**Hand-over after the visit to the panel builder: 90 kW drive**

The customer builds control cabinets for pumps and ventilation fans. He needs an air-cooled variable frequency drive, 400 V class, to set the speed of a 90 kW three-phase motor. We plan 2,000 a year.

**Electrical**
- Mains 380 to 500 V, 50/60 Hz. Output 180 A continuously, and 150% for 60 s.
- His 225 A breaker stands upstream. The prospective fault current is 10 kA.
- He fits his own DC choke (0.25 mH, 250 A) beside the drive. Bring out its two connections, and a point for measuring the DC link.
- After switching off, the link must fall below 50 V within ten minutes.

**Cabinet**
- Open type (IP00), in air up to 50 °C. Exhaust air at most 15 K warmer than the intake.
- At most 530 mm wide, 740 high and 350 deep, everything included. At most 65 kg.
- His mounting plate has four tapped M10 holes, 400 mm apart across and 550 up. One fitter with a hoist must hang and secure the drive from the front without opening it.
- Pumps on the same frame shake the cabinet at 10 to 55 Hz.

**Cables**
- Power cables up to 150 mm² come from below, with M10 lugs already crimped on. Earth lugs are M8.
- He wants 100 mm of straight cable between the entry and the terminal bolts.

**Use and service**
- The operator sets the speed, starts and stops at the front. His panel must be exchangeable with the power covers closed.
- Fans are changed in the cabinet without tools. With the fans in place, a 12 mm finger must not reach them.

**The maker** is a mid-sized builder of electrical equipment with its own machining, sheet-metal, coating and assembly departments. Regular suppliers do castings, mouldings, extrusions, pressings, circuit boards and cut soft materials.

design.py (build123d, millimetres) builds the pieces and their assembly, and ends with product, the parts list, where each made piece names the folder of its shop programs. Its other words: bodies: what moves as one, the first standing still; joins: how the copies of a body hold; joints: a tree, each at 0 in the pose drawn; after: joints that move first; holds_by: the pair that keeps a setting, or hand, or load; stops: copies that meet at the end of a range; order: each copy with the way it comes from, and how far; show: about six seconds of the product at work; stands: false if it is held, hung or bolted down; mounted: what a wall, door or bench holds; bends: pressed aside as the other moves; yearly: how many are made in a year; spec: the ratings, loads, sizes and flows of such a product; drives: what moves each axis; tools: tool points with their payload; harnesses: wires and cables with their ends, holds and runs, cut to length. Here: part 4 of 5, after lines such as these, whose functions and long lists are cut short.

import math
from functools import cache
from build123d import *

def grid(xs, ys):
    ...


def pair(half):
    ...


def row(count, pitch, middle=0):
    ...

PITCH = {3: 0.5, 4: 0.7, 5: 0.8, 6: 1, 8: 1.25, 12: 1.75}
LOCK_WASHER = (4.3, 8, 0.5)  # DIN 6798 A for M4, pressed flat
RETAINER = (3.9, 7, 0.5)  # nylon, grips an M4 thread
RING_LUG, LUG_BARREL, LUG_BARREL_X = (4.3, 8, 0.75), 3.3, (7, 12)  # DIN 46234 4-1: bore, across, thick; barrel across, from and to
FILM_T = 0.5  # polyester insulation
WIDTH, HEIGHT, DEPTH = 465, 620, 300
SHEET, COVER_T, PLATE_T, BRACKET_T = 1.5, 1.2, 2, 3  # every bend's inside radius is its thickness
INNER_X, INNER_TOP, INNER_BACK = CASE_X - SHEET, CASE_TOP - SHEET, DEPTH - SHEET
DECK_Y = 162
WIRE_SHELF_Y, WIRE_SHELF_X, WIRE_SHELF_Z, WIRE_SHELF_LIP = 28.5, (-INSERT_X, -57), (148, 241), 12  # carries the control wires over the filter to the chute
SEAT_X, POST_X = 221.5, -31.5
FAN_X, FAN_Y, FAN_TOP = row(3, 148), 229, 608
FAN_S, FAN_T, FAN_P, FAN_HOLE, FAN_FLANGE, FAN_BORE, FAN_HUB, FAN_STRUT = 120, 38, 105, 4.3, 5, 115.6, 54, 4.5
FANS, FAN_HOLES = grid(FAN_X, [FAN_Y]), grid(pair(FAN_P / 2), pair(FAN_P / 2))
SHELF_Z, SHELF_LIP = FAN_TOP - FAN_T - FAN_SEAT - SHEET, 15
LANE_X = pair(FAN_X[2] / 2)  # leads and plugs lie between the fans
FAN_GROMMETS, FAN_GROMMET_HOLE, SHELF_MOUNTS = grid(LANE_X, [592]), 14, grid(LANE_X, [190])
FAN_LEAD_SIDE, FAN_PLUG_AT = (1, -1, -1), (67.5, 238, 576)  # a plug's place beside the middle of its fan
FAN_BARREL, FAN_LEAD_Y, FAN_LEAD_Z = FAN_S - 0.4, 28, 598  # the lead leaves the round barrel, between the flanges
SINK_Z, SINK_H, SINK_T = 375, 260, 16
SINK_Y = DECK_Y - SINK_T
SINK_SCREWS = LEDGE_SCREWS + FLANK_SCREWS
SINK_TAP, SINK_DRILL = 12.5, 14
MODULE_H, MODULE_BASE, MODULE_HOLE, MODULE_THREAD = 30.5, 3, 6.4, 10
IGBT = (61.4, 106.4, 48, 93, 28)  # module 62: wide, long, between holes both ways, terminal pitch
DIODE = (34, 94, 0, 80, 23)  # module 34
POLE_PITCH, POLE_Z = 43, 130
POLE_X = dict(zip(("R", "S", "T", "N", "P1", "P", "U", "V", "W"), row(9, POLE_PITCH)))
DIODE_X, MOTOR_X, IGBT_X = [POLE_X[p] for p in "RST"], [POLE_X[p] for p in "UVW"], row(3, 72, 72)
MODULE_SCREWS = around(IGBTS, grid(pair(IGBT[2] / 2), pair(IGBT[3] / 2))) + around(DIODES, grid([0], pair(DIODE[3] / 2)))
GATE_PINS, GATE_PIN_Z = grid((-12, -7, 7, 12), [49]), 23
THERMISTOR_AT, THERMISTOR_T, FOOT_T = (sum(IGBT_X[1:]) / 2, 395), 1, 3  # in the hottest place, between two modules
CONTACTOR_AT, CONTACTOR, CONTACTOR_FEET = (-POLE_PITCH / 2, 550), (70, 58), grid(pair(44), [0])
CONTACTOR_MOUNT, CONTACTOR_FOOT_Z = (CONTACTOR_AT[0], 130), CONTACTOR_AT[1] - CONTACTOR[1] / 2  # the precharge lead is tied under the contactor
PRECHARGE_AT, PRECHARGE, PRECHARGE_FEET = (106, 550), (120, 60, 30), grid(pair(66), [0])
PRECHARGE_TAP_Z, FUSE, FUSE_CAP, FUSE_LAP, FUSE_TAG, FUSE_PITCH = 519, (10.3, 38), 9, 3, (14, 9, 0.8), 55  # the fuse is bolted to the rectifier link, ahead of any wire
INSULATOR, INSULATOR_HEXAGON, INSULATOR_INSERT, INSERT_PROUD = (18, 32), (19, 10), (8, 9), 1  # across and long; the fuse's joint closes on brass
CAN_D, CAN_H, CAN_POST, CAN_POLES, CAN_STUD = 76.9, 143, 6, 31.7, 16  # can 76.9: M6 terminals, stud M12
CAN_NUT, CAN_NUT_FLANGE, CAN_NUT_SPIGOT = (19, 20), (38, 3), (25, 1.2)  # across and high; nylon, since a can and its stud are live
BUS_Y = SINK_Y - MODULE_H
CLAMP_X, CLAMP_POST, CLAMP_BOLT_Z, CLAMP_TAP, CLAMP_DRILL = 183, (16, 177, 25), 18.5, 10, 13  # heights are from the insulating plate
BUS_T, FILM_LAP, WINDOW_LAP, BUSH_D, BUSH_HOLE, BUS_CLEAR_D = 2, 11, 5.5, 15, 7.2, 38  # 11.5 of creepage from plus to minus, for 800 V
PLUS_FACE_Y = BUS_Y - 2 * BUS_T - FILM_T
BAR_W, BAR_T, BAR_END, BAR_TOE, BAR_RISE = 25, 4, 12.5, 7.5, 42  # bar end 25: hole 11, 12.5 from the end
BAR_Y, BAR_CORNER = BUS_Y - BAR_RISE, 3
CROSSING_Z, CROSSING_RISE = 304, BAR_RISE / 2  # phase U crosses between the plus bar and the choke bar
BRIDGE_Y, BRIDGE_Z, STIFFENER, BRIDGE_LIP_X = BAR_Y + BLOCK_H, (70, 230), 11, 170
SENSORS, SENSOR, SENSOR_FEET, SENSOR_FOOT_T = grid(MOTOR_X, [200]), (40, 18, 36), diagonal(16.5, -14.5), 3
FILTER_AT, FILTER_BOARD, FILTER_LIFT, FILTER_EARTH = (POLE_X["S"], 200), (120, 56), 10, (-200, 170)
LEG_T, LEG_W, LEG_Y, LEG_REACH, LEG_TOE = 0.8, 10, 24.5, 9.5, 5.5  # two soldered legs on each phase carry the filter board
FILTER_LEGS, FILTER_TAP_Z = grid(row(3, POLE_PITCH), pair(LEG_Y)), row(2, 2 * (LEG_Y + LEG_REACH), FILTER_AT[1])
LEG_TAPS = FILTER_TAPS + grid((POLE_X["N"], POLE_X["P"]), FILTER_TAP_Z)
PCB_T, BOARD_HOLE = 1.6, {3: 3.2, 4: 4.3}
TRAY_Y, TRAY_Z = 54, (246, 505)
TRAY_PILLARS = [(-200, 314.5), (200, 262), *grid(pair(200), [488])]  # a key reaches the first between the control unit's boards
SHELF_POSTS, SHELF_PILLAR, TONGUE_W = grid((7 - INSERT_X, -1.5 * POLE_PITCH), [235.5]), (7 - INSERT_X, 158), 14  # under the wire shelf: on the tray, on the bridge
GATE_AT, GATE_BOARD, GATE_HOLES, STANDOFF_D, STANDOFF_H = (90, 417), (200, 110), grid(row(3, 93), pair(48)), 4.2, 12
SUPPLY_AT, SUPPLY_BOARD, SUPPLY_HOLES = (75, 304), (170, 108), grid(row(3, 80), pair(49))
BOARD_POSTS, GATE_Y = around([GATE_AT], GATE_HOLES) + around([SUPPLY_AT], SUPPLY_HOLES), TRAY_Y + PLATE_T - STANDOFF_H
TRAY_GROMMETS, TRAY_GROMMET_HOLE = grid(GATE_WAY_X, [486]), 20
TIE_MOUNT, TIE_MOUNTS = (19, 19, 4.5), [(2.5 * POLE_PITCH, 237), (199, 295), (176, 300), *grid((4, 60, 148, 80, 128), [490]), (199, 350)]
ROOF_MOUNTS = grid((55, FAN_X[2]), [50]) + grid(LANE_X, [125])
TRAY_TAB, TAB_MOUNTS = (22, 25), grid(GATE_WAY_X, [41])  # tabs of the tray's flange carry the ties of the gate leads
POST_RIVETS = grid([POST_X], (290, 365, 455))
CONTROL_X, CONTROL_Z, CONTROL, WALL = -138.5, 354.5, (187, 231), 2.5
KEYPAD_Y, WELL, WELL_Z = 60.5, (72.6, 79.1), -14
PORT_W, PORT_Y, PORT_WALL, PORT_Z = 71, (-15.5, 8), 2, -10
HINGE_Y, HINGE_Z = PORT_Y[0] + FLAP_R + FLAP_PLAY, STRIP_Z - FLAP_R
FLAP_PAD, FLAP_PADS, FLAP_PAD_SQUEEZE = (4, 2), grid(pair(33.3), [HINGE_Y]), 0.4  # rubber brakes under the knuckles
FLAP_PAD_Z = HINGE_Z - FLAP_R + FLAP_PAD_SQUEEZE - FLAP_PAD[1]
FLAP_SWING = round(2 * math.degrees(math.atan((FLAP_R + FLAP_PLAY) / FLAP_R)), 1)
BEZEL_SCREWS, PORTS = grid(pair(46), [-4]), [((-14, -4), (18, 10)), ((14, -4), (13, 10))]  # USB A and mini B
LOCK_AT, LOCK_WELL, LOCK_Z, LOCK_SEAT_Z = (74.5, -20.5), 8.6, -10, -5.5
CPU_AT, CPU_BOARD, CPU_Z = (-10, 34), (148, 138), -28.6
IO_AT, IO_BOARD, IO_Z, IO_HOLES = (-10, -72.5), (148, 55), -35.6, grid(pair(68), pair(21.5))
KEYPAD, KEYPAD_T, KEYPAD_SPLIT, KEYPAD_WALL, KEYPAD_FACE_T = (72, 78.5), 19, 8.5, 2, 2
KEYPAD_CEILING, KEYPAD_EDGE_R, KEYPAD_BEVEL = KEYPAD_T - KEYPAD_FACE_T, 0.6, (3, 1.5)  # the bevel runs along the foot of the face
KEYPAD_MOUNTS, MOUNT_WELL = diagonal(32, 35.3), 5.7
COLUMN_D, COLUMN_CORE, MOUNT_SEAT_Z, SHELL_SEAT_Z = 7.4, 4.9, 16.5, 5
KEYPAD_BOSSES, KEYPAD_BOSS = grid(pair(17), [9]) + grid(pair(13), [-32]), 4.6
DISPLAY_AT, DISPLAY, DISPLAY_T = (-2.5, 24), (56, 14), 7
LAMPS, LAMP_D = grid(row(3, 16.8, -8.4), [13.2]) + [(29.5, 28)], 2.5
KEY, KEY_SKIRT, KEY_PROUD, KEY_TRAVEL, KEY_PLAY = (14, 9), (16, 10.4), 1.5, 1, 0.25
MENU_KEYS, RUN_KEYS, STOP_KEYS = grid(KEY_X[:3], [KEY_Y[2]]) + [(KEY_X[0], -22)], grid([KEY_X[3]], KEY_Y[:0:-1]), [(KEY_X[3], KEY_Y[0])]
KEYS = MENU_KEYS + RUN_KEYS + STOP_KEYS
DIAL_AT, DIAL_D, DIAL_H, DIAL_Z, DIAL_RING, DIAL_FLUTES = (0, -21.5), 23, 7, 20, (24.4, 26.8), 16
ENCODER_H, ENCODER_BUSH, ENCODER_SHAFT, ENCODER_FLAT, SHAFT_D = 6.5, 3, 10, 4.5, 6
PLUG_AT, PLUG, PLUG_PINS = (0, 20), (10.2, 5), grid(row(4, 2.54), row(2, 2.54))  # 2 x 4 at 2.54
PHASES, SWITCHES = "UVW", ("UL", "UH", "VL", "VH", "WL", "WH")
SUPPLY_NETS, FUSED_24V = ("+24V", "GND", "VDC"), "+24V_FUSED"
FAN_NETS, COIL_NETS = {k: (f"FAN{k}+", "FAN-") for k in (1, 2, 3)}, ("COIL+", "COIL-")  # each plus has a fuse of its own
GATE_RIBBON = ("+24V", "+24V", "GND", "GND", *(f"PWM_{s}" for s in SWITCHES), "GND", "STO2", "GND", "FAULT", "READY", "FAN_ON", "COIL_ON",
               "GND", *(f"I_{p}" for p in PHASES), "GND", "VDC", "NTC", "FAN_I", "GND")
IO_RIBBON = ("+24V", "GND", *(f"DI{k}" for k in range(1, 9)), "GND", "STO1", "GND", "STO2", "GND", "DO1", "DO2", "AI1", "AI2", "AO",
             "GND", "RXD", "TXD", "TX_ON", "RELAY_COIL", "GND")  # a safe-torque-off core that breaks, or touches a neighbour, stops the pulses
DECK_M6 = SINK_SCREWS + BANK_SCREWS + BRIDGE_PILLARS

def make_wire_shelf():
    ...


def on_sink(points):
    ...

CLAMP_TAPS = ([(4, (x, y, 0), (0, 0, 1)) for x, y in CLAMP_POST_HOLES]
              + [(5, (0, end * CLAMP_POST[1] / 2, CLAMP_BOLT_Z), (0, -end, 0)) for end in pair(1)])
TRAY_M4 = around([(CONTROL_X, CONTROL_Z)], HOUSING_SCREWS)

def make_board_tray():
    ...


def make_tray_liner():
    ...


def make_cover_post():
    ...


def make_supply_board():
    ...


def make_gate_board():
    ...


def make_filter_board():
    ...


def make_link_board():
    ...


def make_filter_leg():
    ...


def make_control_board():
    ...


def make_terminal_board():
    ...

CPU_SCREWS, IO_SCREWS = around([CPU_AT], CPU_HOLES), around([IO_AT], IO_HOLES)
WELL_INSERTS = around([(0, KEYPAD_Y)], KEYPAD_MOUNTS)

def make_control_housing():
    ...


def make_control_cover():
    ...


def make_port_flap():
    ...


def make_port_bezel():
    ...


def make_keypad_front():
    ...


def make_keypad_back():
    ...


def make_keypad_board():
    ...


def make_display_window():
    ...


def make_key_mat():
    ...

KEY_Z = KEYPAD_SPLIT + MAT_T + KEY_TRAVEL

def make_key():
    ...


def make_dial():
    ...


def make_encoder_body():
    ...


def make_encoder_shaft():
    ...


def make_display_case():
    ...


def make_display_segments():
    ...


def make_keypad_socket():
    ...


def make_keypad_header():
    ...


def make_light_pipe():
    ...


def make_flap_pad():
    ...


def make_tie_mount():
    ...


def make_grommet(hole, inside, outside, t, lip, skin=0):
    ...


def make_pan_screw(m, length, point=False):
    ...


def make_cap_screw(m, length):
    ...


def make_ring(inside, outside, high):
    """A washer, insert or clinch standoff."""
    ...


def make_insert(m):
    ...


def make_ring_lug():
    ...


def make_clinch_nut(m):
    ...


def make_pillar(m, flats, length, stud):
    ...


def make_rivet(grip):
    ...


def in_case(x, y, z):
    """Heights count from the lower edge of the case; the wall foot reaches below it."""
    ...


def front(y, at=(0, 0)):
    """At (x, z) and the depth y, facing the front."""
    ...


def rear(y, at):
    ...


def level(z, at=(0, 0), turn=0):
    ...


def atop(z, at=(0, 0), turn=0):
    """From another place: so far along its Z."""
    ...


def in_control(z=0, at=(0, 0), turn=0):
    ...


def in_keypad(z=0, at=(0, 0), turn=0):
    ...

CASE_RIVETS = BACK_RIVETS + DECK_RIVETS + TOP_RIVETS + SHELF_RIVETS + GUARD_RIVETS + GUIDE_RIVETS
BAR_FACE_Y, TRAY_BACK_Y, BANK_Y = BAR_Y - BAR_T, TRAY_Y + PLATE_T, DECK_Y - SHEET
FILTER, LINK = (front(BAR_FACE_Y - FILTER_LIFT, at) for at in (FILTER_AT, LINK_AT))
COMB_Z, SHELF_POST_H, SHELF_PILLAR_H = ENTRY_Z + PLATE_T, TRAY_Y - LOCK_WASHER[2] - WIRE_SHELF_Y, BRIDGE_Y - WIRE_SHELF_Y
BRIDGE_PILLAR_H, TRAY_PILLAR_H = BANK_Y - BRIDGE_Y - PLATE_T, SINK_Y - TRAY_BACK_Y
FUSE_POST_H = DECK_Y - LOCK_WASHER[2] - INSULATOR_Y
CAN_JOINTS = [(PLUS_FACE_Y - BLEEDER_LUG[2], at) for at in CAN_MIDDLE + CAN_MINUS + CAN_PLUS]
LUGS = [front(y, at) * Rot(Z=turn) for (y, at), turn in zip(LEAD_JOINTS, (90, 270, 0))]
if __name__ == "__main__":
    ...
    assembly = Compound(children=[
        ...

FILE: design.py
        *[place * make_ring_lug() for place in LUGS],  # Ring lug
        *[place * atop(RING_LUG[2]) * make_ring(*LOCK_WASHER) for place in LUGS],  # Lock washer
        *[place * atop(RING_LUG[2] + LOCK_WASHER[2]) * make_pan_screw(4, 8) for place in LUGS],  # Lug screw
        FILTER * make_filter_board(),  # Filter board-1
        LINK * make_link_board(),  # Link board-1
        *[front(BAR_FACE_Y, (x, z)) * Rot(Z=180 * (z > FILTER_AT[1])) * make_filter_leg() for x, z in LEG_TAPS],  # Filter leg
        *[front(BAR_FACE_Y - LEG_T, at) * make_ring(*LOCK_WASHER) for at in LEG_TAPS],  # Filter washer
        *[front(BAR_FACE_Y - LEG_T - LOCK_WASHER[2], at) * make_pan_screw(4, 6) for at in LEG_TAPS],  # Filter screw

        *[front(SINK_Y, at) * make_pillar(6, 10, TRAY_PILLAR_H, 10) for at in TRAY_PILLARS],  # Tray pillar
        front(TRAY_BACK_Y) * make_board_tray(),  # Board tray-1
        *[rear(TRAY_BACK_Y, at) * make_clinch_nut(4) for at in TRAY_M4 + SHELF_POSTS],  # Tray nut
        front(TRAY_BACK_Y + FILM_T) * make_tray_liner(),  # Tray liner-1
        front(TRAY_Y, (POST_X, 0)) * make_cover_post(),  # Cover post-1
        *[rear(TRAY_BACK_Y, at) * make_rivet(SHEET + PLATE_T) for at in POST_RIVETS],  # Post rivet
        *[front(TRAY_Y, at) * make_cap_screw(6, 12) for at in TRAY_PILLARS],  # Tray screw
        *[front(TRAY_Y, at) * make_grommet(TRAY_GROMMET_HOLE, 15, 25, PLATE_T, 2) for at in TRAY_GROMMETS],  # Tray grommet
        *[front(TRAY_BACK_Y, at) * make_ring(3, STANDOFF_D, STANDOFF_H) for at in BOARD_POSTS],  # Board standoff
        front(GATE_Y, GATE_AT) * make_gate_board(),  # Gate board-1
        front(GATE_Y, SUPPLY_AT) * make_supply_board(),  # Supply board-1
        *[front(GATE_Y - PCB_T, at) * make_pan_screw(3, 8) for at in BOARD_POSTS],  # Gate board screw
        *[front(TRAY_Y, at) * make_ring(*LOCK_WASHER) for at in SHELF_POSTS],  # Shelf washer
        *[front(TRAY_Y - LOCK_WASHER[2], at) * make_pillar(4, 7, SHELF_POST_H, 6) for at in SHELF_POSTS],  # Shelf post
        front(BRIDGE_Y, SHELF_PILLAR) * make_pillar(4, 7, SHELF_PILLAR_H, 6),  # Shelf pillar-1
        front(WIRE_SHELF_Y) * make_wire_shelf(),  # Wire shelf-1
        *[front(WIRE_SHELF_Y - SHEET, at) * make_pan_screw(4, 8) for at in (*SHELF_POSTS, SHELF_PILLAR)],  # Shelf screw
        *[front(TRAY_Y, at) * make_tie_mount() for at in TIE_MOUNTS],  # Tie mount
        *[level(INNER_TOP, at, 180) * make_tie_mount() for at in ROOF_MOUNTS],  # Roof tie mount
        *[level(TRAY_Z[1] - PLATE_T, at, 180) * make_tie_mount() for at in TAB_MOUNTS],  # Tab tie mount
        *[level(SHELF_Z + SHEET, at) * make_tie_mount() for at in SHELF_MOUNTS],  # Shelf tie mount
        level(CONTACTOR_FOOT_Z, CONTACTOR_MOUNT, 180) * make_tie_mount(),  # Contactor tie mount-1

        in_control() * make_control_housing(),  # Control housing-1
        *[front(TRAY_Y - WALL, at) * make_pan_screw(4, 8) for at in TRAY_M4],  # Housing screw
        in_control(CPU_Z, CPU_AT) * make_control_board(),  # Control board-1
        in_control(CPU_Z + PCB_T, (PLUG_AT[0], KEYPAD_Y + PLUG_AT[1])) * make_keypad_header(),  # Keypad header-1
        in_control(IO_Z, IO_AT) * make_terminal_board(),  # Terminal board-1
        *[in_control(CPU_Z + PCB_T, at) * make_pan_screw(2.9, 9.5, True) for at in CPU_SCREWS],  # Board screw
        *[in_control(IO_Z + PCB_T, at) * make_pan_screw(2.9, 9.5, True) for at in IO_SCREWS],  # Board screw
        in_control(LOCK_Z, LOCK_AT) * make_insert(4),  # Housing insert-1
        in_control() * make_control_cover(),  # Control cover-1
        in_control(LOCK_SEAT_Z, LOCK_AT) * make_pan_screw(4, 10),  # Control cover screw-1
        in_control(LOCK_SEAT_Z - WALL, LOCK_AT, 180) * make_ring(*RETAINER),  # Screw retainer-1
        *[in_control(WELL_Z, at) * make_insert(2.5) for at in WELL_INSERTS],  # Well insert
        in_control(HINGE_Z, (0, HINGE_Y)) * make_port_flap(),  # Port flap-1
        in_control(PORT_Z) * make_port_bezel(),  # Port bezel-1
        *[in_control(FLAP_PAD_Z, at) * make_flap_pad() for at in FLAP_PADS],  # Flap pad
        *[in_control(PORT_Z - PORT_WALL, at, 180) * make_pan_screw(2.9, 9.5, True) for at in BEZEL_SCREWS],  # Bezel screw

        in_keypad() * make_keypad_front(),  # Keypad front-1
        in_keypad() * make_keypad_back(),  # Keypad back-1
        in_keypad(KEYPAD_SPLIT - PCB_T) * make_keypad_board(),  # Keypad board-1
        in_keypad(0, PLUG_AT) * make_keypad_socket(),  # Keypad socket-1
        in_keypad(KEYPAD_SPLIT, DISPLAY_AT) * make_display_case(),  # Display case-1
        in_keypad(KEYPAD_SPLIT, DISPLAY_AT) * make_display_segments(),  # Display segments-1
        in_keypad(KEYPAD_CEILING, DISPLAY_AT) * make_display_window(),  # Display window-1
        *[in_keypad(KEYPAD_T, at) * make_light_pipe() for at in LAMPS],  # Light pipe
        in_keypad(KEYPAD_SPLIT) * make_key_mat(),  # Key mat-1
        *[in_keypad(KEY_Z, at) * make_key() for at in MENU_KEYS],  # Menu key
        *[in_keypad(KEY_Z, at) * make_key() for at in RUN_KEYS],  # Run key
        in_keypad(KEY_Z, STOP_KEYS[0]) * make_key(),  # Stop key-1
        in_keypad(KEYPAD_SPLIT, DIAL_AT) * make_encoder_body(),  # Encoder body-1
        in_keypad(KEYPAD_SPLIT, DIAL_AT) * make_encoder_shaft(),  # Encoder shaft-1
        in_keypad(DIAL_Z, DIAL_AT) * make_dial(),  # Dial-1
        *[in_keypad(SHELL_SEAT_Z, at, 180) * make_pan_screw(2.2, 9.5, True) for at in KEYPAD_BOSSES],  # Shell screw
        *[in_keypad(MOUNT_SEAT_Z, at) * make_pan_screw(2.5, 20) for at in KEYPAD_MOUNTS],  # Keypad screw
    ])


# ======== Product

PAINT, GREY, BLACK = "#3c424b paint", "#383f47 plastic", "#1d1d22 plastic"
GALVANISED, PLASTIC = "galvanised steel DX51D", "PC-ABS V0"
FRONT, REAR, LEFT, RIGHT, ABOVE, BELOW = [0, -1, 0], [0, 1, 0], [-1, 0, 0], [1, 0, 0], [0, 0, 1], [0, 0, -1]


def made(material, finish, *names, **more):
    return {name: {"folder": name.lower().replace(" ", "_"), "material": material, "finish": finish, **more} for name in names}


def standard(size, *names, finish="zinc steel"):
    return {name: {"bought": size, "finish": finish} for name in names}


def unit(title, material, finish, grams, **more):
    return {"bought": title, "material": material, "finish": finish, "grams": grams, **more}


def threads(m, points, z0, z1, male=False):
    return [{"male": male, "d": m, "pitch": PITCH[m], "from": [x, y, z0], "to": [x, y, z1]} for x, y in points]


def pillar_unit(m, length, stud, material, finish, grams):
    return unit(f"male-female hexagon standoff M{m} x {length:g} + {stud}, {finish}", material, finish, grams,
                threads=threads(m, [(0, 0)], 0, -stud, True) + threads(m, [(0, 0)], length, length - 2 * m))


def copies(name, last, first=1):
    return [f"{name}-{k}" for k in range(first, last + 1)]


def put(names, way=FRONT, travel=DEPTH):
    return {"put": [names] if isinstance(names, str) else names, "from": way, "travel": travel}


def group(name, first, *steps):
    return {"group": name, "steps": [{"put": [first]}, *steps]}


def bolted(kind, last, first=1):
    return [put(copies(f"{kind} washer", last, first)), put(copies(f"{kind} screw", last, first))]


def joined(names, to, how):
    return [[name, to, how] for name in names]


def spot(place):
    return [round(v, 3) for v in place.position]


def lug(on, k):
    place = LUGS[k - 1]
    return {"on": on, "drawn": f"Ring lug-{k}", "by": "ring M4", "at": spot(place * atop(LUG_BARREL / 2, (LUG_BARREL_X[1], 0))),
            "out": [round(v) for v in place.x_axis.direction], "row": FRONT}


def precharge_lead(up):
    x, z = PRECHARGE_AT
    return {"on": "Precharge resistor-1", "by": "lead", "at": in_case(x - PRECHARGE[0] / 2, DECK_Y - PRECHARGE[2] / 2 - 3, z + up), "out": LEFT}


def tie(k, along=ABOVE, bundle=5):
    x, z = TIE_MOUNTS[k - 1]
    return {"tie": f"Tie mount-{k}", "at": in_case(x, TRAY_Y - TIE_MOUNT[2] - bundle / 2, z), "along": along, "after": "Tray screw-1"}


def sleeved(*way):
    return {"via": list(way), "cover": "sleeve"}


def level_tie(mount, at, face_z, way, bundle=4, **more):
    """A tie that leads a bundle from back to front, above (1) or below (-1) a level face."""
    return {"tie": mount, "at": in_case(*at, face_z + way * (TIE_MOUNT[2] + bundle / 2)), "along": FRONT, **more}


def socket(board, number, **more):
    return {"board": f"{board} board-1", "ref": f"J{number}", **more}


def tab(board, number, **more):
    return socket(board, number, by="spade 6.3", out=FRONT, **more)


def ribbon(name, first, second, length, nets):
    keyed = {"keyed": "polarising noses; wired pin to pin, so either end fits either header"}
    return {"name": name, "after": "Board screw-1", "ends": {"first": first | keyed, "second": second | keyed}, "runs": [["first", length, "second"]],
            "cables": [{"kind": "ribbon 26-way", "from": "first", "to": "second",
                        "cores": [[net, str(pin), str(pin), "grey" if pin > 1 else "red", 0.25 if net.endswith(("+24V", "GND")) else 0.01] for pin, net in enumerate(nets, 1)]}]}


def two_wires(nets, start, end, size, colours, amps):
    return [[net, f"{start}.{k}", f"{end}.{k}", f"{size} {colour}", amps] for k, net, colour in zip((1, 2), nets, colours)]


def link_feed(pole, start, end, net, colour, *way):
    """One fused pole, from the link board to the supply board."""
    return {"name": f"Link {pole}", "after": "Tray screw-1", "ends": {"link": tab("Link", start), "supply": tab("Supply", end)},
            "runs": [sleeved("link", *way, "supply")], "wires": [[net, "link.1", "supply.1", f"0.75 mm2 {colour} silicone 600 V", 0.3]]}


def fan_plug(k, out, mate):
    x = FAN_X[k - 1] + FAN_LEAD_SIDE[k - 1] * FAN_PLUG_AT[0]
    return {"on": "Fan shelf-1", "by": "JST SM 2", "at": in_case(x, *FAN_PLUG_AT[1:]), "out": out, "row": RIGHT, "mates": mate, "keyed": "any fan takes any plug"}


def fan_lead(k):
    """A fan's own lead: its loop lets the fan be lifted out before it is unplugged."""
    side, plug = FAN_LEAD_SIDE[k - 1], fan_plug(k, REAR, f"Fan feed {1 + (k > 2)}.plug {k}")
    barrel = in_case(FAN_X[k - 1] + side * round(math.sqrt(FAN_BARREL ** 2 / 4 - FAN_LEAD_Y ** 2), 1), FAN_Y + FAN_LEAD_Y, FAN_LEAD_Z)
    return {"name": f"Fan {k}", "after": f"Fan frame-{k}",
            "ends": {"fan": {"on": f"Fan frame-{k}", "by": "lead", "at": barrel, "out": [side, 0, 0], "row": ABOVE, "pitch": 1.8}, "plug": plug},
            "runs": [["fan", 105, in_case(plug["at"][0], FAN_Y + 42, FAN_TOP), in_case(plug["at"][0], FAN_Y + 58, FAN_LEAD_Z - 8), "plug"]],
            "wires": two_wires(FAN_NETS[k], "fan", "plug", "AWG22", ("red", "black"), 1.25)}


def fan_feed(lane, fans, across):
    """From the gate board along the roof and through the deck to the plugs in one lane between the fans."""
    bundle = 4 + len(fans)
    return {"name": f"Fan feed {lane}", "after": "Tray screw-1",
            "ends": {**{f"board {k}": socket("Gate", 30 + k) for k in fans}, **{f"plug {k}": fan_plug(k, FRONT, f"Fan {k}.plug") for k in fans}},
            "holds": {**{f"tray {k}": tie(3 + k) for k in fans},
                      **{name: level_tie(f"Roof tie mount-{k}", ROOF_MOUNTS[k - 1], INNER_TOP, -1, bundle) for name, k in (("roof", lane), ("deck", lane + 2))},
                      "shelf": level_tie(f"Shelf tie mount-{lane}", SHELF_MOUNTS[lane - 1], SHELF_Z + SHEET, 1, bundle)},
            "runs": [*[sleeved(f"board {k}", 42, f"tray {k}", up, "roof") for k, up in fans.items()],
                     sleeved("roof", across, "deck", 78, in_case(LANE_X[lane - 1], DECK_Y, FAN_GROMMETS[0][1]), "shelf"),
                     *[["shelf", 38, f"plug {k}"] for k in fans]],
            "wires": [wire for k in fans for wire in two_wires(FAN_NETS[k], f"board {k}", f"plug {k}", "AWG22", ("red", "black"), 1.25)]}


def gate_leads(k, below):
    """The twisted pairs of one IGBT module. Their latching Micro-Fit plugs fit no socket of the touchable circuit."""
    x, z = TRAY_GROMMETS[k - 1]
    ends, runs, wires = {}, [], []
    for side, switch, length in zip(pair(1), SWITCHES[2 * k - 2:], below):
        pins = [u for u, _ in GATE_PINS if u * side > 0]
        ends[switch] = {"on": f"IGBT terminals-{k}", "by": "spade 2.8", "at": in_case(IGBT_X[k - 1] + sum(pins) / 2, BUS_Y, SINK_Z + GATE_PINS[0][1]), "out": FRONT,
                        "row": [-side, 0, 0], "pitch": pins[1] - pins[0]}  # the gates are the outer pins
        ends[f"board {switch}"] = socket("Gate", 11 + SWITCHES.index(switch), after="Tray screw-1", keyed="red sleeves on the leads of the upper switches")
        runs.append({"via": [switch, length, in_case(x - 10 + 4 * side, BUS_Y - CROSSING_RISE, z - 25), in_case(x + 2 * side, TRAY_Y + 8, z + 2), "tie", 92, f"board {switch}"],
                     "cover": "twisted"})
        wires += two_wires((f"G_{switch}", f"E_{switch}"), switch, f"board {switch}", "AWG22", ("yellow silicone 600 V", "white silicone 600 V"), 0.2)
    return {"name": f"Gate {PHASES[k - 1]}", "after": "Link screw-1", "ends": ends, "runs": runs, "wires": wires,
            "holds": {"tie": level_tie(f"Tab tie mount-{k}", TAB_MOUNTS[k - 1], TRAY_Z[1] - PLATE_T, -1, 7, after="Tray screw-1")}}


FAN_UNIT = "axial fan with brushless motor 120 x 120 x 38, 24 V 30 W, 6000 rpm, 370 m3/h"
IGBT_UNIT = "IGBT half-bridge module 62 mm, 1200 V 600 A, loss 500 W, thermal paste applied"
DIODE_UNIT = "rectifier diode module 34 mm, 1600 V 200 A, loss 170 W, thermal paste applied"
CAN_UNIT = "screw-terminal electrolytic capacitor 4700 uF 450 V, 76.9 x 143"
SNUBBER_UNIT = "snubber film capacitor 1 uF 1200 V, lugs at 28"
BLEEDER_UNIT = "ceramic balancing resistor 33 kilohm with lugs at 31.7 for capacitor terminals, size 7, loss 2.4 W"
FUSE_UNIT = "gPV fuse 10 x 38 with bolt tags, 16 A 1000 V DC, breaks 20 kA"
INSULATOR_UNIT = "busbar standoff insulator 19 x 32, 1000 V, with two brass inserts M4"
ENCODER_UNIT = "rotary encoder 11 mm, 20 detents, 20 pulses, shaft 10"
DISPLAY_UNIT = "LED display, five digits, red, 2 V 0.3 W"
RIVET_UNIT = unit("steel blind rivet 4 x 8, dome", "mild steel", "zinc steel", 1.3, set=True)  # drawn with the blind end pulled up
KEY_COPIES = dict(zip(("mode key", "set key", "escape key", "local key", "forward key", "reverse key", "stop key"),
                      copies("Menu key", 4) + copies("Run key", 2) + ["Stop key-1"]))
BRIDGE_NUTS = copies("Bridge nut", 6) + copies("Sensor nut", 6) + copies("Earth stud", 2) + ["Filter earth nut-1", "Shelf pillar nut-1"]
TRAY_NUTS = copies("Board standoff", len(BOARD_POSTS)) + copies("Tray nut", 6)
DECK_NUTS = copies("Deck nut M6", len(DECK_M6)) + copies("Deck nut M5", 4) + ["Deck stud-1"]
THREE, EIGHT, SIDE_RIVETS = (1, 2, 3), range(1, 9), len(CASE_RIVETS)

product = {
    "name": "Variable frequency drive, 400 V, 90 kW",
    "yearly": 2000,
    "pieces": {
        **made("steel DC01", PAINT, "Left side", "Right side", "Top panel", "Upper cover", "Terminal cover"),
        **made(GALVANISED, "zinc steel", "Back panel", "Deck", "Fan shelf", "Inlet guard", "Entry plate", "Upper bracket", "Lower bracket",
               "Air guide", "Capacitor cradle", "Terminal bridge", "Entry comb", "Wire chute", "Wire shelf", "Clamp bar"),
        **made("free-cutting steel 11SMnPb30", "zinc steel", "Hanger collar"),
        **made("aluminium 6063-T6", "aluminium", "Clamp post",
               threads=[{"male": False, "d": m, "pitch": PITCH[m], "from": list(mouth), "to": list(Vector(mouth) + Vector(way) * CLAMP_TAP)} for m, mouth, way in CLAMP_TAPS]),
        **made("steel DC01", "black paint", "Board tray", "Cover post"),
        **made("aluminium 6063-T6", "aluminium", "Heat sink",
               threads=threads(6, on_sink(MODULE_SCREWS), SINK_T, SINK_T - SINK_TAP) + threads(6, on_sink(TRAY_PILLARS), SINK_T, 0)
               + threads(4, on_sink([THERMISTOR_AT]), SINK_T, SINK_T - SINK_TAP)),
        **made("copper ETP", "tin", "Minus plate", "Midpoint plate", "Plus plate", "Contact bush", "Motor bar U", "Motor bar V", "Motor bar W"),
        **made("copper ETP", "tin", "Mains bar", threads=threads(4, grid([0], FILTER_TAP_Z), BAR_RISE + BAR_T, BAR_RISE)),
        **made("copper ETP", "tin", "Minus bar", threads=threads(4, grid([POLE_X["N"]], FILTER_TAP_Z), BAR_RISE - BUS_T + BAR_T, BAR_RISE - BUS_T)),
        **made("copper ETP", "tin", "Rectifier link", threads=threads(4, [(POLE_X["N"], PRECHARGE_TAP_Z)], BAR_RISE + BAR_T, BAR_RISE)),
        **made("copper ETP", "tin", "Choke bar", threads=threads(4, [(0, PRECHARGE_TAP_Z)], BAR_T, 0)),
        **made("copper ETP", "tin", "Plus bar", threads=threads(4, grid([0], FILTER_TAP_Z), PLUS_FACE_Y - BAR_FACE_Y, PLUS_FACE_Y - BAR_Y)),
        **made("brass C260", "tin", "Filter leg"),
        **made("PC V0", "black plastic", "Capacitor plate", "Cradle liner"),
        **made("polyester film", "white plastic", "Bus film"),
        **made("polyester film", "black plastic", "Tray liner"),
        **made("polyester film", "#565c65 plastic", "Warning label"),
        **made("foam", "black foam", "Duct baffle", "Capacitor gasket", "Fan gasket"),
        **made("rubber EPDM", "dark grey rubber", "Side cap", "Entry seal"),
        **made("silicone", "light grey rubber", "Key mat", "Clamp pad"),
        **made("PBT-GF30 V0", "black plastic", "Terminal block"),
        **made(PLASTIC, GREY, "Fan cover", "Control cover", "Port flap", "Dial"),
        **made(PLASTIC, BLACK, "Control housing", "Port bezel", "Keypad front", "Keypad back"),
        **made("PC", "clear", "Display window"),
        **made("FR4", "green plastic", "Gate board", "Supply board", "Filter board", "Link board", "Control board", "Terminal board", "Keypad board"),
        **made(PLASTIC, "#d8dbe2 plastic", "Menu key", folder="key"),
        **made(PLASTIC, "#3f9f9c plastic", "Run key", folder="key"),
        **made(PLASTIC, "#d8454f plastic", "Stop key", folder="key"),

        "Fan frame": unit(FAN_UNIT, "pbt, glass-filled", "black plastic", 230),
        "Fan rotor": unit(FAN_UNIT, "pbt, glass-filled, on a steel ring magnet", "black plastic", 124),
        "IGBT base": unit(IGBT_UNIT, "nickel-plated copper", "nickel", 171),
        "IGBT case": unit(IGBT_UNIT, "PBT-GF30 V0 filled with gel", "light grey plastic", 150,
                          threads=threads(6, grid([0], row(3, IGBT[4])), MODULE_H - 1, MODULE_H - 1 - MODULE_THREAD)),
        "IGBT terminals": unit(IGBT_UNIT, "nickel-plated copper", "nickel", 12),
        "Diode base": unit(DIODE_UNIT, "nickel-plated copper", "nickel", 84),
        "Diode case": unit(DIODE_UNIT, "PBT-GF30 V0 filled with gel", "black plastic", 76,
                           threads=threads(6, grid([0], row(3, DIODE[4])), MODULE_H - 1, MODULE_H - 1 - MODULE_THREAD)),
        "Diode terminals": unit(DIODE_UNIT, "nickel-plated copper", "nickel", 5),
        "Capacitor can": unit(CAN_UNIT, "aluminium in an insulating sleeve", "black plastic", 813, threads=threads(12, [(0, 0)], 0, -CAN_STUD, True)),
        "Capacitor terminals": unit(CAN_UNIT, "tinned brass", "tin", 30,
                                    threads=threads(6, grid([0], pair(CAN_POLES / 2)), CAN_H + CAN_POST, CAN_H + CAN_POST - MODULE_THREAD)),
        "Capacitor nut": unit("insulating nylon cap nut M12 for capacitor studs, flange 38, spigot 25", "PA6", "white plastic", 8,
                              threads=threads(12, [(0, 0)], -CAN_NUT_SPIGOT[1], CAN_STUD + 1)),
        "Capacitor spacer": unit("nylon spacer 12.5 x 25 x 6", "PA6", "white plastic", 2.5),
        "Snubber case": unit(SNUBBER_UNIT, "PBT-GF30 V0 with film and resin", "#1f6b52 plastic", 45),
        "Snubber lugs": unit(SNUBBER_UNIT, "tinned copper", "tin", 6),
        "Contactor": unit("sealed DC contactor 900 V 400 A, coil 24 V 6 W", "PA6-GF30 V0 with iron and copper", "black plastic", 750,
                          threads=threads(8, grid(pair(POLE_PITCH / 2), [0]), DECK_Y - BAR_Y, DECK_Y - BAR_Y - 12)),
        "Precharge resistor": unit("aluminium-clad fail-safe pulse resistor 50 ohm, 7 kJ, 850 V DC", "aluminium filled with cement", "aluminium", 520),  # on a shorted link its wire parts inside the case
        "Precharge fuse": unit(FUSE_UNIT, "ceramic filled with sand", "white plastic", 4),
        "Fuse cap": unit(FUSE_UNIT, "tinned copper on ceramic", "tin", 3),
        "Balancing resistor": unit(BLEEDER_UNIT, "ceramic", "white plastic", 6),
        "Resistor lugs": unit(BLEEDER_UNIT, "tinned brass", "tin", 2),
        "Current sensor": unit("Hall current sensor 600 A, 5 V, window 26 x 6", "PBT-GF30 V0 with iron", "blue plastic", 65),
        "Thermistor": unit("NTC thermistor 10 kilohm in a ring lug", "tinned copper", "tin", 3),
        "Encoder body": unit(ENCODER_UNIT, "zinc steel", "zinc steel", 4.5),
        "Encoder shaft": unit(ENCODER_UNIT, "aluminium", "aluminium", 0.8),
        "Display case": unit(DISPLAY_UNIT, "PBT with epoxy", "#2c242c plastic", 7),
        "Display segments": unit(DISPLAY_UNIT, "epoxy", "#f0305a plastic", 0.1),
        "Light pipe": unit("press-in light pipe 2.5 x 9", "PC", "#c8464a plastic", 0.05),
        "Flap pad": unit("self-adhesive rubber pad 4 x 2", "rubber", "black rubber", 0.03),
        "Keypad socket": unit("surface-mount pin socket, 8 pins in two rows, 2.54 pitch", "PA6-GF30 V0", "black plastic", 0.5),
        "Keypad header": unit("surface-mount stacking pin header, 8 pins in two rows, 2.54 pitch", "PA6-GF30 V0", "black plastic", 1.2),
        **dict.fromkeys(("Tie mount", "Roof tie mount", "Tab tie mount", "Shelf tie mount", "Contactor tie mount"), unit("self-adhesive tie mount 19 x 19", "PA6", "black plastic", 0.9)),
        "Entry grommet": unit("rubber grommet, blind, for a 30 mm hole, 30 x 24, 2 mm panel", "rubber", "black rubber", 4.69, flexible=True),
        "Lifting hole grommet": unit("rubber grommet, blind, for a 20 mm hole, 20 x 15, 1.5 mm panel", "rubber", "black rubber", 2.09, flexible=True),
        "Deck grommet": unit("rubber grommet for a 14 mm hole, 14 x 10, 1.5 mm panel", "rubber", "black rubber", 1.06, flexible=True),
        "Tray grommet": unit("rubber grommet for a 20 mm hole, 20 x 15, 2 mm panel", "rubber", "black rubber", 1.99, flexible=True),
        "Bridge pillar": pillar_unit(6, BRIDGE_PILLAR_H, 10, "mild steel", "zinc steel", 44),
        "Tray pillar": pillar_unit(6, TRAY_PILLAR_H, 10, "mild steel", "zinc steel", 61),
        "Shelf pillar": pillar_unit(4, SHELF_PILLAR_H, 6, "mild steel", "zinc steel", 21),
        "Shelf post": pillar_unit(4, SHELF_POST_H, 6, "mild steel", "zinc steel", 8),
        "Fuse post": pillar_unit(4, FUSE_POST_H, 6, "mild steel", "zinc steel", 20),
        "Fuse insulator": unit(INSULATOR_UNIT, "glass-filled polyester BMC", "#8c2a20 plastic", 14),
        "Insulator insert": unit(INSULATOR_UNIT, "brass", "brass", 2.9, threads=threads(4, [(0, 0)], 0, INSULATOR_INSERT[1])),
        **dict.fromkeys(("Case rivet", "Entry rivet", "Chute rivet", "Post rivet"), RIVET_UNIT),
        **dict.fromkeys(("Can washer", "Link washer", "Bar washer"), unit("conical washer DIN 6796 M6", "spring steel", "zinc steel", 1.4)),
        **dict.fromkeys(("Earth washer", "Contactor washer"), unit("conical washer DIN 6796 M8", "spring steel", "zinc steel", 3.1)),
        **dict.fromkeys(("Lock washer", "Cover washer", "Filter washer", "Fuse washer", "Shelf washer", "Post washer", "Top washer"),
                        unit("serrated lock washer DIN 6798 A M4", "spring steel", "zinc steel", 0.15)),
        "Module washer": unit("spring lock washer DIN 7980 M6", "spring steel", "zinc steel", 0.6),  # keeps the pressure as the paste spreads
        "Screw retainer": unit("nylon retaining washer for M4 captive screws", "PA6", "white plastic", 0.02),
        "Ring lug": unit("crimp ring terminal M4, bare, 0.5-1.5 mm2", "copper, tinned", "tin", 0.56),
        "Terminal washer": unit("conical washer DIN 6796 M10", "spring steel", "zinc steel", 6.5),
        "Lug washer": unit("large or penny washer ISO7093 M10, 30 x 2.5, zinc steel", "mild steel", "zinc steel", 12.2),
        **standard("ISO4762 M6x10", "Bank screw"),
        **standard("ISO4762 M6x12", "Bridge screw", "Tray screw"),
        **standard("ISO4762 M6x14", "Can screw", "Module screw", "Bar screw"),
        **standard("ISO4762 M6x16", "Link screw"),
        **standard("ISO4762 M6x25", "Sink screw"),
        **standard("ISO4762 M8x16", "Contactor screw"),
        **standard("ISO4017 M5x10", "Clamp bolt"),
        **standard("ISO4017 M10x25", "Terminal bolt"),
        **standard("ISO7045 M2.5x20", "Keypad screw", finish="blackened steel"),
        **standard("ISO7045 M3x8", "Sensor screw", "Gate board screw"),
        **standard("ISO7045 M4x6", "Fuse screw", "Filter screw"),
        **standard("ISO7045 M4x8", "Thermistor screw", "Housing screw", "Lug screw", "Comb screw", "Shelf screw"),
        **standard("ISO7045 M4x8", "Cover screw", finish="blackened steel"),
        **standard("ISO7045 M4x10", "Control cover screw", finish="blackened steel"),
        **standard("ISO7045 M4x12", "Cradle screw"),
        **standard("ISO7045 M5x8", "Block screw"),
        **standard("ISO7045 M5x10", "Deck screw"),
        **standard("TAPPING 2.2x9.5", "Shell screw"),
        **standard("TAPPING 2.9x9.5", "Board screw", "Bezel screw"),
        **standard("TAPPING 4.2x13", "Pole screw"),
        **standard("ISO4032 M4", "Top nut"),
        **standard("ISO4032 M6", "Bracket nut"),
        **standard("ISO4032 M8", "Earth nut"),
        **standard("ISO4032 M10", "Terminal nut"),
        **standard("CLINCH M3", "Sensor nut"),
        **standard("CLINCH M4", "Cover nut", "Comb nut", "Tray nut", "Filter earth nut", "Shelf pillar nut"),
        **standard("CLINCH M5", "Deck nut M5", "Bridge nut"),
        **standard("CLINCH M6", "Deck nut M6", "Bus nut"),
        **standard("STUD M4x8", "Back stud", "Deck stud"),
        **standard("STUD M4x8", "Top stud", finish=PAINT),  # its flush head is coated with the panel
        **standard("STUD M6x12", "Bracket stud"),
        **standard("STUD M8x20", "Earth stud"),
        **standard("STANDOFF M3x12", "Board standoff"),
        **standard("INSERT M2.5x4", "Well insert", finish="brass"),
        **standard("INSERT M4x6", "Housing insert", finish="brass"),
    },
    "bodies": {
        "case": ["Back panel-1"],
        **{f"rotor {k}": [f"Fan rotor-{k}"] for k in THREE},
        "dial": ["Dial-1", "Encoder shaft-1"],
        "flap": ["Port flap-1"],
        **{key: [copy] for key, copy in KEY_COPIES.items()},
    },
    "joins": [
        # Studs, nuts and standoffs in sheet are self-clinching: the sheet flows into their grooves
        *joined(copies("Bracket stud", 8) + copies("Back stud", 2), "Back panel-1", "press"),
        *joined(copies("Top stud", 3), "Top panel-1", "press"),
        *joined(copies("Cover nut", 4), "Left side-1", "press"),
        *joined(copies("Cover nut", 8, 5), "Right side-1", "press"),
        *joined(copies("Cover nut", 10, 9), "Cover post-1", "press"),
        *joined(DECK_NUTS, "Deck-1", "press"),
        *joined(copies("Comb nut", 4), "Entry comb-1", "press"),
        *joined(BRIDGE_NUTS, "Terminal bridge-1", "press"),
        *joined(copies("Tie mount", len(TIE_MOUNTS)) + copies("Tab tie mount", 3), "Board tray-1", "glue"),
        *joined(copies("Shelf tie mount", 2), "Fan shelf-1", "glue"),
        *joined(copies("Roof tie mount", len(ROOF_MOUNTS)), "Top panel-1", "glue"),
        ["Contactor tie mount-1", "Contactor-1", "glue"],
        *joined(TRAY_NUTS, "Board tray-1", "press"),
        *joined(copies("Bus nut", 2), "Plus plate-1", "press"),
        ["Bus nut-3", "Minus plate-1", "press"],
        *joined(copies("Contact bush", 7), "Plus plate-1", "solder"),
        *joined(copies("Contact bush", 14, 8), "Minus plate-1", "solder"),
        *joined(copies("Contact bush", 22, 15), "Midpoint plate-1", "solder"),
        *joined(["Plus plate-1", "Minus plate-1", "Midpoint plate-1"], "Bus film-1", "glue"),  # hot-pressed laminate
        ["Duct baffle-1", "Back panel-1", "glue"],
        ["Entry seal-1", "Entry comb-1", "glue"],
        *joined(copies("Fan gasket", 3), "Fan shelf-1", "glue"),
        ["Capacitor gasket-1", "Capacitor plate-1", "glue"],
        ["Cradle liner-1", "Capacitor cradle-1", "glue"],
        *[[f"Clamp pad-{k}", f"Clamp bar-{k}", "glue"] for k in (1, 2)],
        ["Tray liner-1", "Board tray-1", "glue"],
        ["Warning label-1", "Terminal cover-1", "glue"],
        ["Display window-1", "Keypad front-1", "glue"],
        *joined(copies("Flap pad", 2), "Port bezel-1", "glue"),
        *joined(copies("Fan cover", 3), "Top panel-1", "snap"),
        ["Control cover-1", "Control housing-1", "snap"],
        ["Housing insert-1", "Control housing-1", "press"],  # knurled, and set with heat
        *joined(copies("Well insert", 2), "Control cover-1", "press"),  # knurled, and set with heat
        ["Screw retainer-1", "Control cover screw-1", "press"],  # its teeth sit in the thread
        *joined(copies("Light pipe", 4), "Keypad front-1", "press"),  # held by the pipe's own barbs
        *joined(["Encoder body-1", "Display case-1", "Keypad socket-1"], "Keypad board-1", "solder"),
        ["Keypad header-1", "Control board-1", "solder"],
        *joined(copies("Filter leg", 6), "Filter board-1", "solder"),
        *joined(copies("Filter leg", 10, 7), "Link board-1", "solder"),
        ["Dial-1", "Encoder shaft-1", "press"],
    ],
    "joints": [
        *[{"name": f"fan {k}", "type": "hinge", "on": "case", "moves": f"rotor {k}", "at": in_case(*at, FAN_TOP - FAN_T / 2), "axis": BELOW}  # clockwise from above, to blow upward
          for k, at in zip(THREE, FANS)],
        {"name": "dial", "type": "hinge", "on": "case", "moves": "dial", "at": spot(in_keypad(KEYPAD_SPLIT + ENCODER_H, DIAL_AT)), "axis": REAR,
         "holds_by": ["Encoder body-1", "Encoder shaft-1"]},
        {"name": "flap", "type": "hinge", "on": "case", "moves": "flap", "at": spot(in_control(HINGE_Z, (0, HINGE_Y))), "axis": RIGHT, "range": [0, FLAP_SWING],
         "holds_by": ["Flap pad-1", "Port flap-1"]},
        *[{"name": key, "type": "slide", "on": "case", "moves": key, "at": spot(in_keypad(KEYPAD_T, at)), "axis": REAR, "range": [0, KEY_TRAVEL]}
          for key, at in zip(KEY_COPIES, KEYS)],
    ],
    "stops": [
        {"joint": "flap", "at": 0, "between": ["Port flap-1", "Port bezel-1"]},
        {"joint": "flap", "at": FLAP_SWING, "between": ["Port flap-1", "Control cover-1"]},
        *[{"joint": key, "at": at, "between": [copy, stop]} for key, copy in KEY_COPIES.items() for at, stop in ((0, "Keypad front-1"), (KEY_TRAVEL, "Key mat-1"))],
    ],
    "bends": [["Key mat-1", copy] for copy in KEY_COPIES.values()],
    "drives": [{"joint": f"fan {k}", "by": [f"Fan frame-{k}", f"Fan rotor-{k}"], "rated": 0.035, "peak": 0.07, "speed": 36000, "brake": False} for k in THREE],

    # Supplies and what they feed
    #   Link 565 V, 220 A: rectifier link, contactor with the precharge resistor and its fuse across it, choke bar, P1, DC choke, P, plus bar, laminated bus.
    #     The choke (0.25 mH, 250 A) stands apart in the cabinet. There is no jumper for P1 and P: the capacitors would not bear the ripple without it.
    #   Link board, on the bars of N and P: charge lamp, and a 2 A fuse in each pole ahead of the leads to the supply board and the gate board's collector sense.
    #   Motor 0 to 400 V, 180 A: IGBT modules, motor bars through the current sensors, terminals U V W.
    #   24 V, 5 A, from the supply board on the link to the gate board: three fans (1.25 A each, on plugs, each behind a 2 A fuse), contactor coil
    #     and gate supplies (a 0.5 A fuse each), and through a 1 A fuse the ribbons to the control and terminal boards.
    #   Gate supplies +15 / -9 V from six transformers with reinforced insulation on the gate board: twisted pairs through the tray grommets to the IGBTs' pins.
    #   5 V and 3.3 V, made on each board: current sensors, processor, keypad (header), RS-485.
    "harnesses": [
        {"name": "Precharge in", "after": "Contactor screw-1",
         "ends": {"fuse": lug("Fuse cap-2", 2), "resistor": precharge_lead(-20)},
         "holds": {"tie": level_tie("Contactor tie mount-1", CONTACTOR_MOUNT, CONTACTOR_FOOT_Z, -1, along=RIGHT)},
         "runs": [sleeved("fuse", 120, in_case(-85, 95, 497), "tie", 75, "resistor")],
         "wires": [["PRECHARGE", "fuse.1", "resistor.1", "1.5 mm2 white silicone 600 V", 0.3]]},
        {"name": "Precharge out", "after": "Contactor screw-1",
         "ends": {"bar": lug("Choke bar-1", 3), "resistor": precharge_lead(12)},
         "runs": [sleeved("bar", 105, in_case(30, 105, 540), "resistor")],
         "wires": [["P1", "bar.1", "resistor.1", "1.5 mm2 white silicone 600 V", 0.3]]},
        link_feed("plus", 5, 1, "DC+", "red", 65, in_case(14, 12, 242)),
        link_feed("minus", 7, 3, "DC-", "blue", 135, in_case(14, 28, 240), in_case(70, 18, 244)),
        {"name": "Collector sense", "after": "Tray screw-1",
         "ends": {"link": tab("Link", 6), "gate": tab("Gate", 3)},
         "holds": {"foot": tie(1, RIGHT), "corner": tie(2), "lane": tie(9)},
         "runs": [sleeved("link", 115, "foot", 135, in_case(185, 42, 248), "corner", 55, "lane", 125, "gate")],
         "wires": [["DC+", "link.1", "gate.1", "0.75 mm2 red silicone 600 V", 0.01]]},
        {"name": "Board supply", "after": "Tray screw-1",
         "ends": {"supply": socket("Supply", 2), "gate": socket("Gate", 1)},
         "runs": [["supply", 75, "gate"]],
         "wires": [[net, f"supply.{pin}", f"gate.{pin}", wire, amps]
                   for pin, net, wire, amps in zip(THREE, SUPPLY_NETS, ("AWG18 red flex", "AWG18 black flex", "AWG22 yellow flex"), (5, 5, 0.001))]},
        fan_feed(1, {1: 160, 2: 145}, 170),
        fan_feed(2, {3: 145}, 115),
        *[fan_lead(k) for k in THREE],
        *[gate_leads(k, (128, 120)) for k in THREE],
        {"name": "Contactor coil", "after": "Tray screw-1",
         "ends": {"coil": {"on": "Contactor-1", "by": "lead", "at": in_case(CONTACTOR_AT[0] + CONTACTOR[0] / 2, 90, CONTACTOR_AT[1] + 15), "out": RIGHT, "row": ABOVE, "pitch": 2},
                  "board": socket("Gate", 4, keyed="blue housing")},
         "holds": {"tie": tie(7)},
         "runs": [sleeved("coil", 140, in_case(78, 38, 518), "tie", 42, "board")],
         "wires": two_wires(COIL_NETS, "coil", "board", "AWG22", ("red", "blue"), 0.25)},
        {"name": "Thermistor", "after": "Tray screw-1",
         "ends": {"probe": {"on": "Thermistor-1", "by": "lead", "at": in_case(THERMISTOR_AT[0], SINK_Y - 3, THERMISTOR_AT[1] + 17), "out": ABOVE, "row": RIGHT, "pitch": 1.5},
                  "board": socket("Gate", 5, keyed="black housing")},
         "holds": {"tie": tie(8)},
         "runs": [sleeved("probe", 200, in_case(110, 141, 450), in_case(132, 95, 508), in_case(129, 50, 514), "tie", 42, "board")],
         "wires": two_wires(("NTC", "GND"), "probe", "board", "AWG26", ("black PTFE", "black PTFE"), 0.001)},
        {"name": "Current sensors", "after": "Tray screw-1",
         "ends": {**{f"sensor {p}": {"on": f"Current sensor-{k}", "by": "JST XH 3", "at": in_case(x, BRIDGE_Y - SENSOR[2], z), "out": FRONT, "row": RIGHT,
                                     "keyed": "phase colours"}
                     for k, p, (x, z) in zip(THREE, PHASES, SENSORS)},
                  **{f"board {p}": socket("Gate", 20 + k, keyed="phase colours") for k, p in zip(THREE, PHASES)}},
         "holds": {"tie": tie(3)},
         "runs": [sleeved(f"sensor {p}", below, "tie", above, f"board {p}") for p, below, above in zip(PHASES, (165, 135, 120), (120, 110, 100))],
         "wires": [[net, f"sensor {p}.{pin}", f"board {p}.{pin}", f"AWG26 {colour}", 0.02]
                   for p in PHASES for pin, net, colour in zip(THREE, ("+5V", "GND", f"HALL_{p}"), ("red", "black", "white"))]},
        {"name": "Filter earth", "after": "Filter screw-1",
         "ends": {"bridge": lug("Terminal bridge-1", 1), "board": socket("Filter", 7, out=FRONT)},
         "runs": [["bridge", 125, in_case(-192, 52, 198), "board"]],
         "wires": [["PE", "bridge.1", "board.1", "1.5 mm2 green-yellow"]]},
        ribbon("Gate ribbon", socket("Gate", 2, exit=LEFT), socket("Control", 1, exit=RIGHT), 90, [net.replace("+24V", f"{FUSED_24V}>+24V") for net in GATE_RIBBON]),
        ribbon("Terminal ribbon", socket("Control", 2, exit=BELOW), socket("Terminal", 1, exit=ABOVE), 30, IO_RIBBON),
    ],
    "order": [
        {"put": ["Back panel-1"]},
        put(copies("Bracket stud", 8) + copies("Back stud", 2), REAR, 20),
        put(["Upper bracket-1", "Lower bracket-1", "Duct baffle-1"]),
        put(copies("Bracket nut", 8)),
        group("left side", "Left side-1", put(copies("Cover nut", 4), REAR), put("Wire chute-1", RIGHT, 40), put(copies("Chute rivet", 4), LEFT, 20)),
        group("right side", "Right side-1", put(copies("Cover nut", 8, 5), REAR)),
        group("top", "Top panel-1", put(copies("Top stud", 3), ABOVE, 20), put(copies("Roof tie mount", len(ROOF_MOUNTS)), BELOW, 30)),
        group("deck", "Deck-1", put(DECK_NUTS, REAR, 50), put("@top", ABOVE, 40), put(copies("Top washer", 3), BELOW, 20), put(copies("Top nut", 3), BELOW, 20)),
        group("shelf", "Fan shelf-1", put(copies("Shelf tie mount", 2) + copies("Fan gasket", 3), ABOVE, 20)),
        put(["Inlet guard-1", *copies("Air guide", 2)]),
        put("@shelf"),
        put("@deck"),
        # Through the fan openings; the top's five nuts are tightened once the case is riveted
        *[{"put": copies(name, 5, 4), "path": [[0, -60, 0], [50, 0, 0], [0, 0, 60]]} for name in ("Top washer", "Top nut")],
        put("@left side", LEFT, 40),
        put("Entry plate-1", BELOW, 40),
        put("@right side", RIGHT, 40),
        put(copies("Case rivet", SIDE_RIVETS) + copies("Entry rivet", 2), LEFT, 20),
        put(copies("Case rivet", 2 * SIDE_RIVETS, SIDE_RIVETS + 1) + copies("Entry rivet", 4, 3), RIGHT, 20),
        put(copies("Entry grommet", 2), BELOW, 20),
        put(["Lifting hole grommet-1", "Side cap-1"], LEFT, 20),
        put("Lifting hole grommet-2", RIGHT, 20),
        put(copies("Deck grommet", 2) + ["Post washer-1"]),
        put("Fuse post-1"),
        put(["Fuse insulator-1", *copies("Insulator insert", 2)]),

        put("Heat sink-1"),
        put(copies("Sink screw", len(SINK_SCREWS))),
        *[put([f"{module} {part}-{k}" for part in ("base", "case", "terminals")]) for module in ("IGBT", "Diode") for k in THREE],
        group("contactor", "Contactor-1", put("Contactor tie mount-1", BELOW, 20)),
        put("@contactor"),
        put(["Thermistor-1", "Precharge resistor-1"]),
        *bolted("Module", len(MODULE_SCREWS)),
        put(copies("Deck screw", 4) + ["Thermistor screw-1"]),
        group("minus plate", "Minus plate-1", put("Bus nut-3", REAR, 20), put(copies("Contact bush", 14, 8), FRONT, 20)),
        group("midpoint plate", "Midpoint plate-1", put(copies("Contact bush", 22, 15), FRONT, 20)),
        group("laminated bus", "Plus plate-1", put(copies("Bus nut", 2) + copies("Contact bush", 7), REAR, 20), put("Bus film-1", REAR, 20),
              put("@minus plate", REAR, 20), put("@midpoint plate", REAR, 20)),
        # The cans slide along their axes until the bus is bolted to them and to the modules; only then are the clamp bars drawn down
        *[group(f"clamp {k}", f"Clamp bar-{k}", put(f"Clamp pad-{k}", way, 20)) for k, way in ((1, ABOVE), (2, BELOW))],
        group("capacitor plate", "Capacitor plate-1", put("Capacitor gasket-1", REAR, 20)),
        group("capacitor bank", "Capacitor cradle-1", put("Cradle liner-1"), put("@capacitor plate"), put(copies("Clamp post", 2)), put(copies("Cradle screw", 4), REAR),
              *[put([f"Capacitor can-{k}", f"Capacitor terminals-{k}"]) for k in EIGHT],
              put(copies("Capacitor spacer", 8), REAR, 30), put(copies("Capacitor nut", 8), REAR, 30), put("@laminated bus"),
              *[put([f"Balancing resistor-{k}", f"Resistor lugs-{k}"]) for k in EIGHT], *bolted("Can", len(CAN_JOINTS)),
              put("@clamp 1", BELOW, 40), put("@clamp 2", ABOVE)),
        put("@capacitor bank"),
        *[put([f"Snubber case-{k}", f"Snubber lugs-{k}"]) for k in THREE],
        *bolted("Link", 6),
        put(copies("Bank screw", 4)),
        *[{"put": copies("Clamp bolt", 2 * k, 2 * k - 1), "path": [[0, 0, out], [0, -DEPTH, 0]]} for k, out in zip((1, 2), pair(10.5))],
        put(copies("Bridge pillar", 4)),

        group("bridge", "Terminal bridge-1", put(BRIDGE_NUTS, REAR, 30)),
        put("@bridge"),
        put(copies("Bridge screw", 4) + copies("Earth washer", 2)),
        put(copies("Terminal block", 3) + copies("Earth nut", 2)),
        put(copies("Block screw", 6) + copies("Terminal nut", 9) + ["Ring lug-1"]),
        put("Lock washer-1"),
        put("Lug screw-1"),
        put(copies("Mains bar", 3) + ["Minus bar-1", "Plus bar-1"]),
        put("Rectifier link-1"),
        *bolted("Link", 9, 7),
        *bolted("Bar", 9),
        *[put([f"Motor bar {phase}-1", f"Current sensor-{k}"]) for k, phase in zip(THREE, PHASES)],  # each sensor is threaded on its bar
        *bolted("Bar", 12, 10),
        put("Choke bar-1"),
        put(["Precharge fuse-1", *copies("Fuse cap", 2)]),
        *bolted("Fuse", 1),
        put(copies("Ring lug", 3, 2)),
        *bolted("Contactor", 2),
        put(copies("Pole screw", 9) + copies("Sensor screw", 6) + copies("Lug washer", 9) + copies("Lock washer", 3, 2)),
        put(copies("Lug screw", 3, 2) + copies("Terminal washer", 9)),
        put(copies("Terminal bolt", 9) + ["Shelf pillar-1"]),
        group("filter", "Filter board-1", put(copies("Filter leg", 6), REAR, 20)),
        group("link board", "Link board-1", put(copies("Filter leg", 10, 7), REAR, 20)),
        put("@filter"),
        put("@link board"),
        *bolted("Filter", len(LEG_TAPS)),
        put(copies("Tray pillar", 4)),

        group("cover post", "Cover post-1", {"put": copies("Cover nut", 10, 9), "path": [[0, 10, 0], [-30, 0, 0]]}),
        group("tray", "Board tray-1", put(TRAY_NUTS, REAR, 20), put("@cover post"), put(copies("Post rivet", 3), REAR, 20),
              put("Tray liner-1", REAR, 20), put(copies("Tray grommet", 3) + copies("Tie mount", len(TIE_MOUNTS)) + copies("Tab tie mount", 3)),
              put(["Gate board-1", "Supply board-1"]), put(copies("Gate board screw", len(BOARD_POSTS)))),
        put("@tray"),
        put(copies("Tray screw", 4) + copies("Shelf washer", 2)),
        put(copies("Shelf post", 2)),
        put("Wire shelf-1"),
        put(copies("Shelf screw", 3)),
        group("entry comb", "Entry comb-1", put(copies("Comb nut", 4) + ["Entry seal-1"], ABOVE, 20)),
        put("@entry comb"),
        put(copies("Comb screw", 4), BELOW, 20),
        group("control housing", "Control housing-1", put("Housing insert-1")),
        put("@control housing"),
        put(copies("Housing screw", 4)),
        group("control board", "Control board-1", put("Keypad header-1")),
        put("@control board"),
        put("Terminal board-1"),
        put(copies("Board screw", 10)),

        *[put([f"Fan frame-{k}", f"Fan rotor-{k}"], ABOVE, 60) for k in THREE],
        put(copies("Fan cover", 3), ABOVE, 30),
        group("bezel", "Port bezel-1", put(copies("Flap pad", 2), FRONT, 20)),
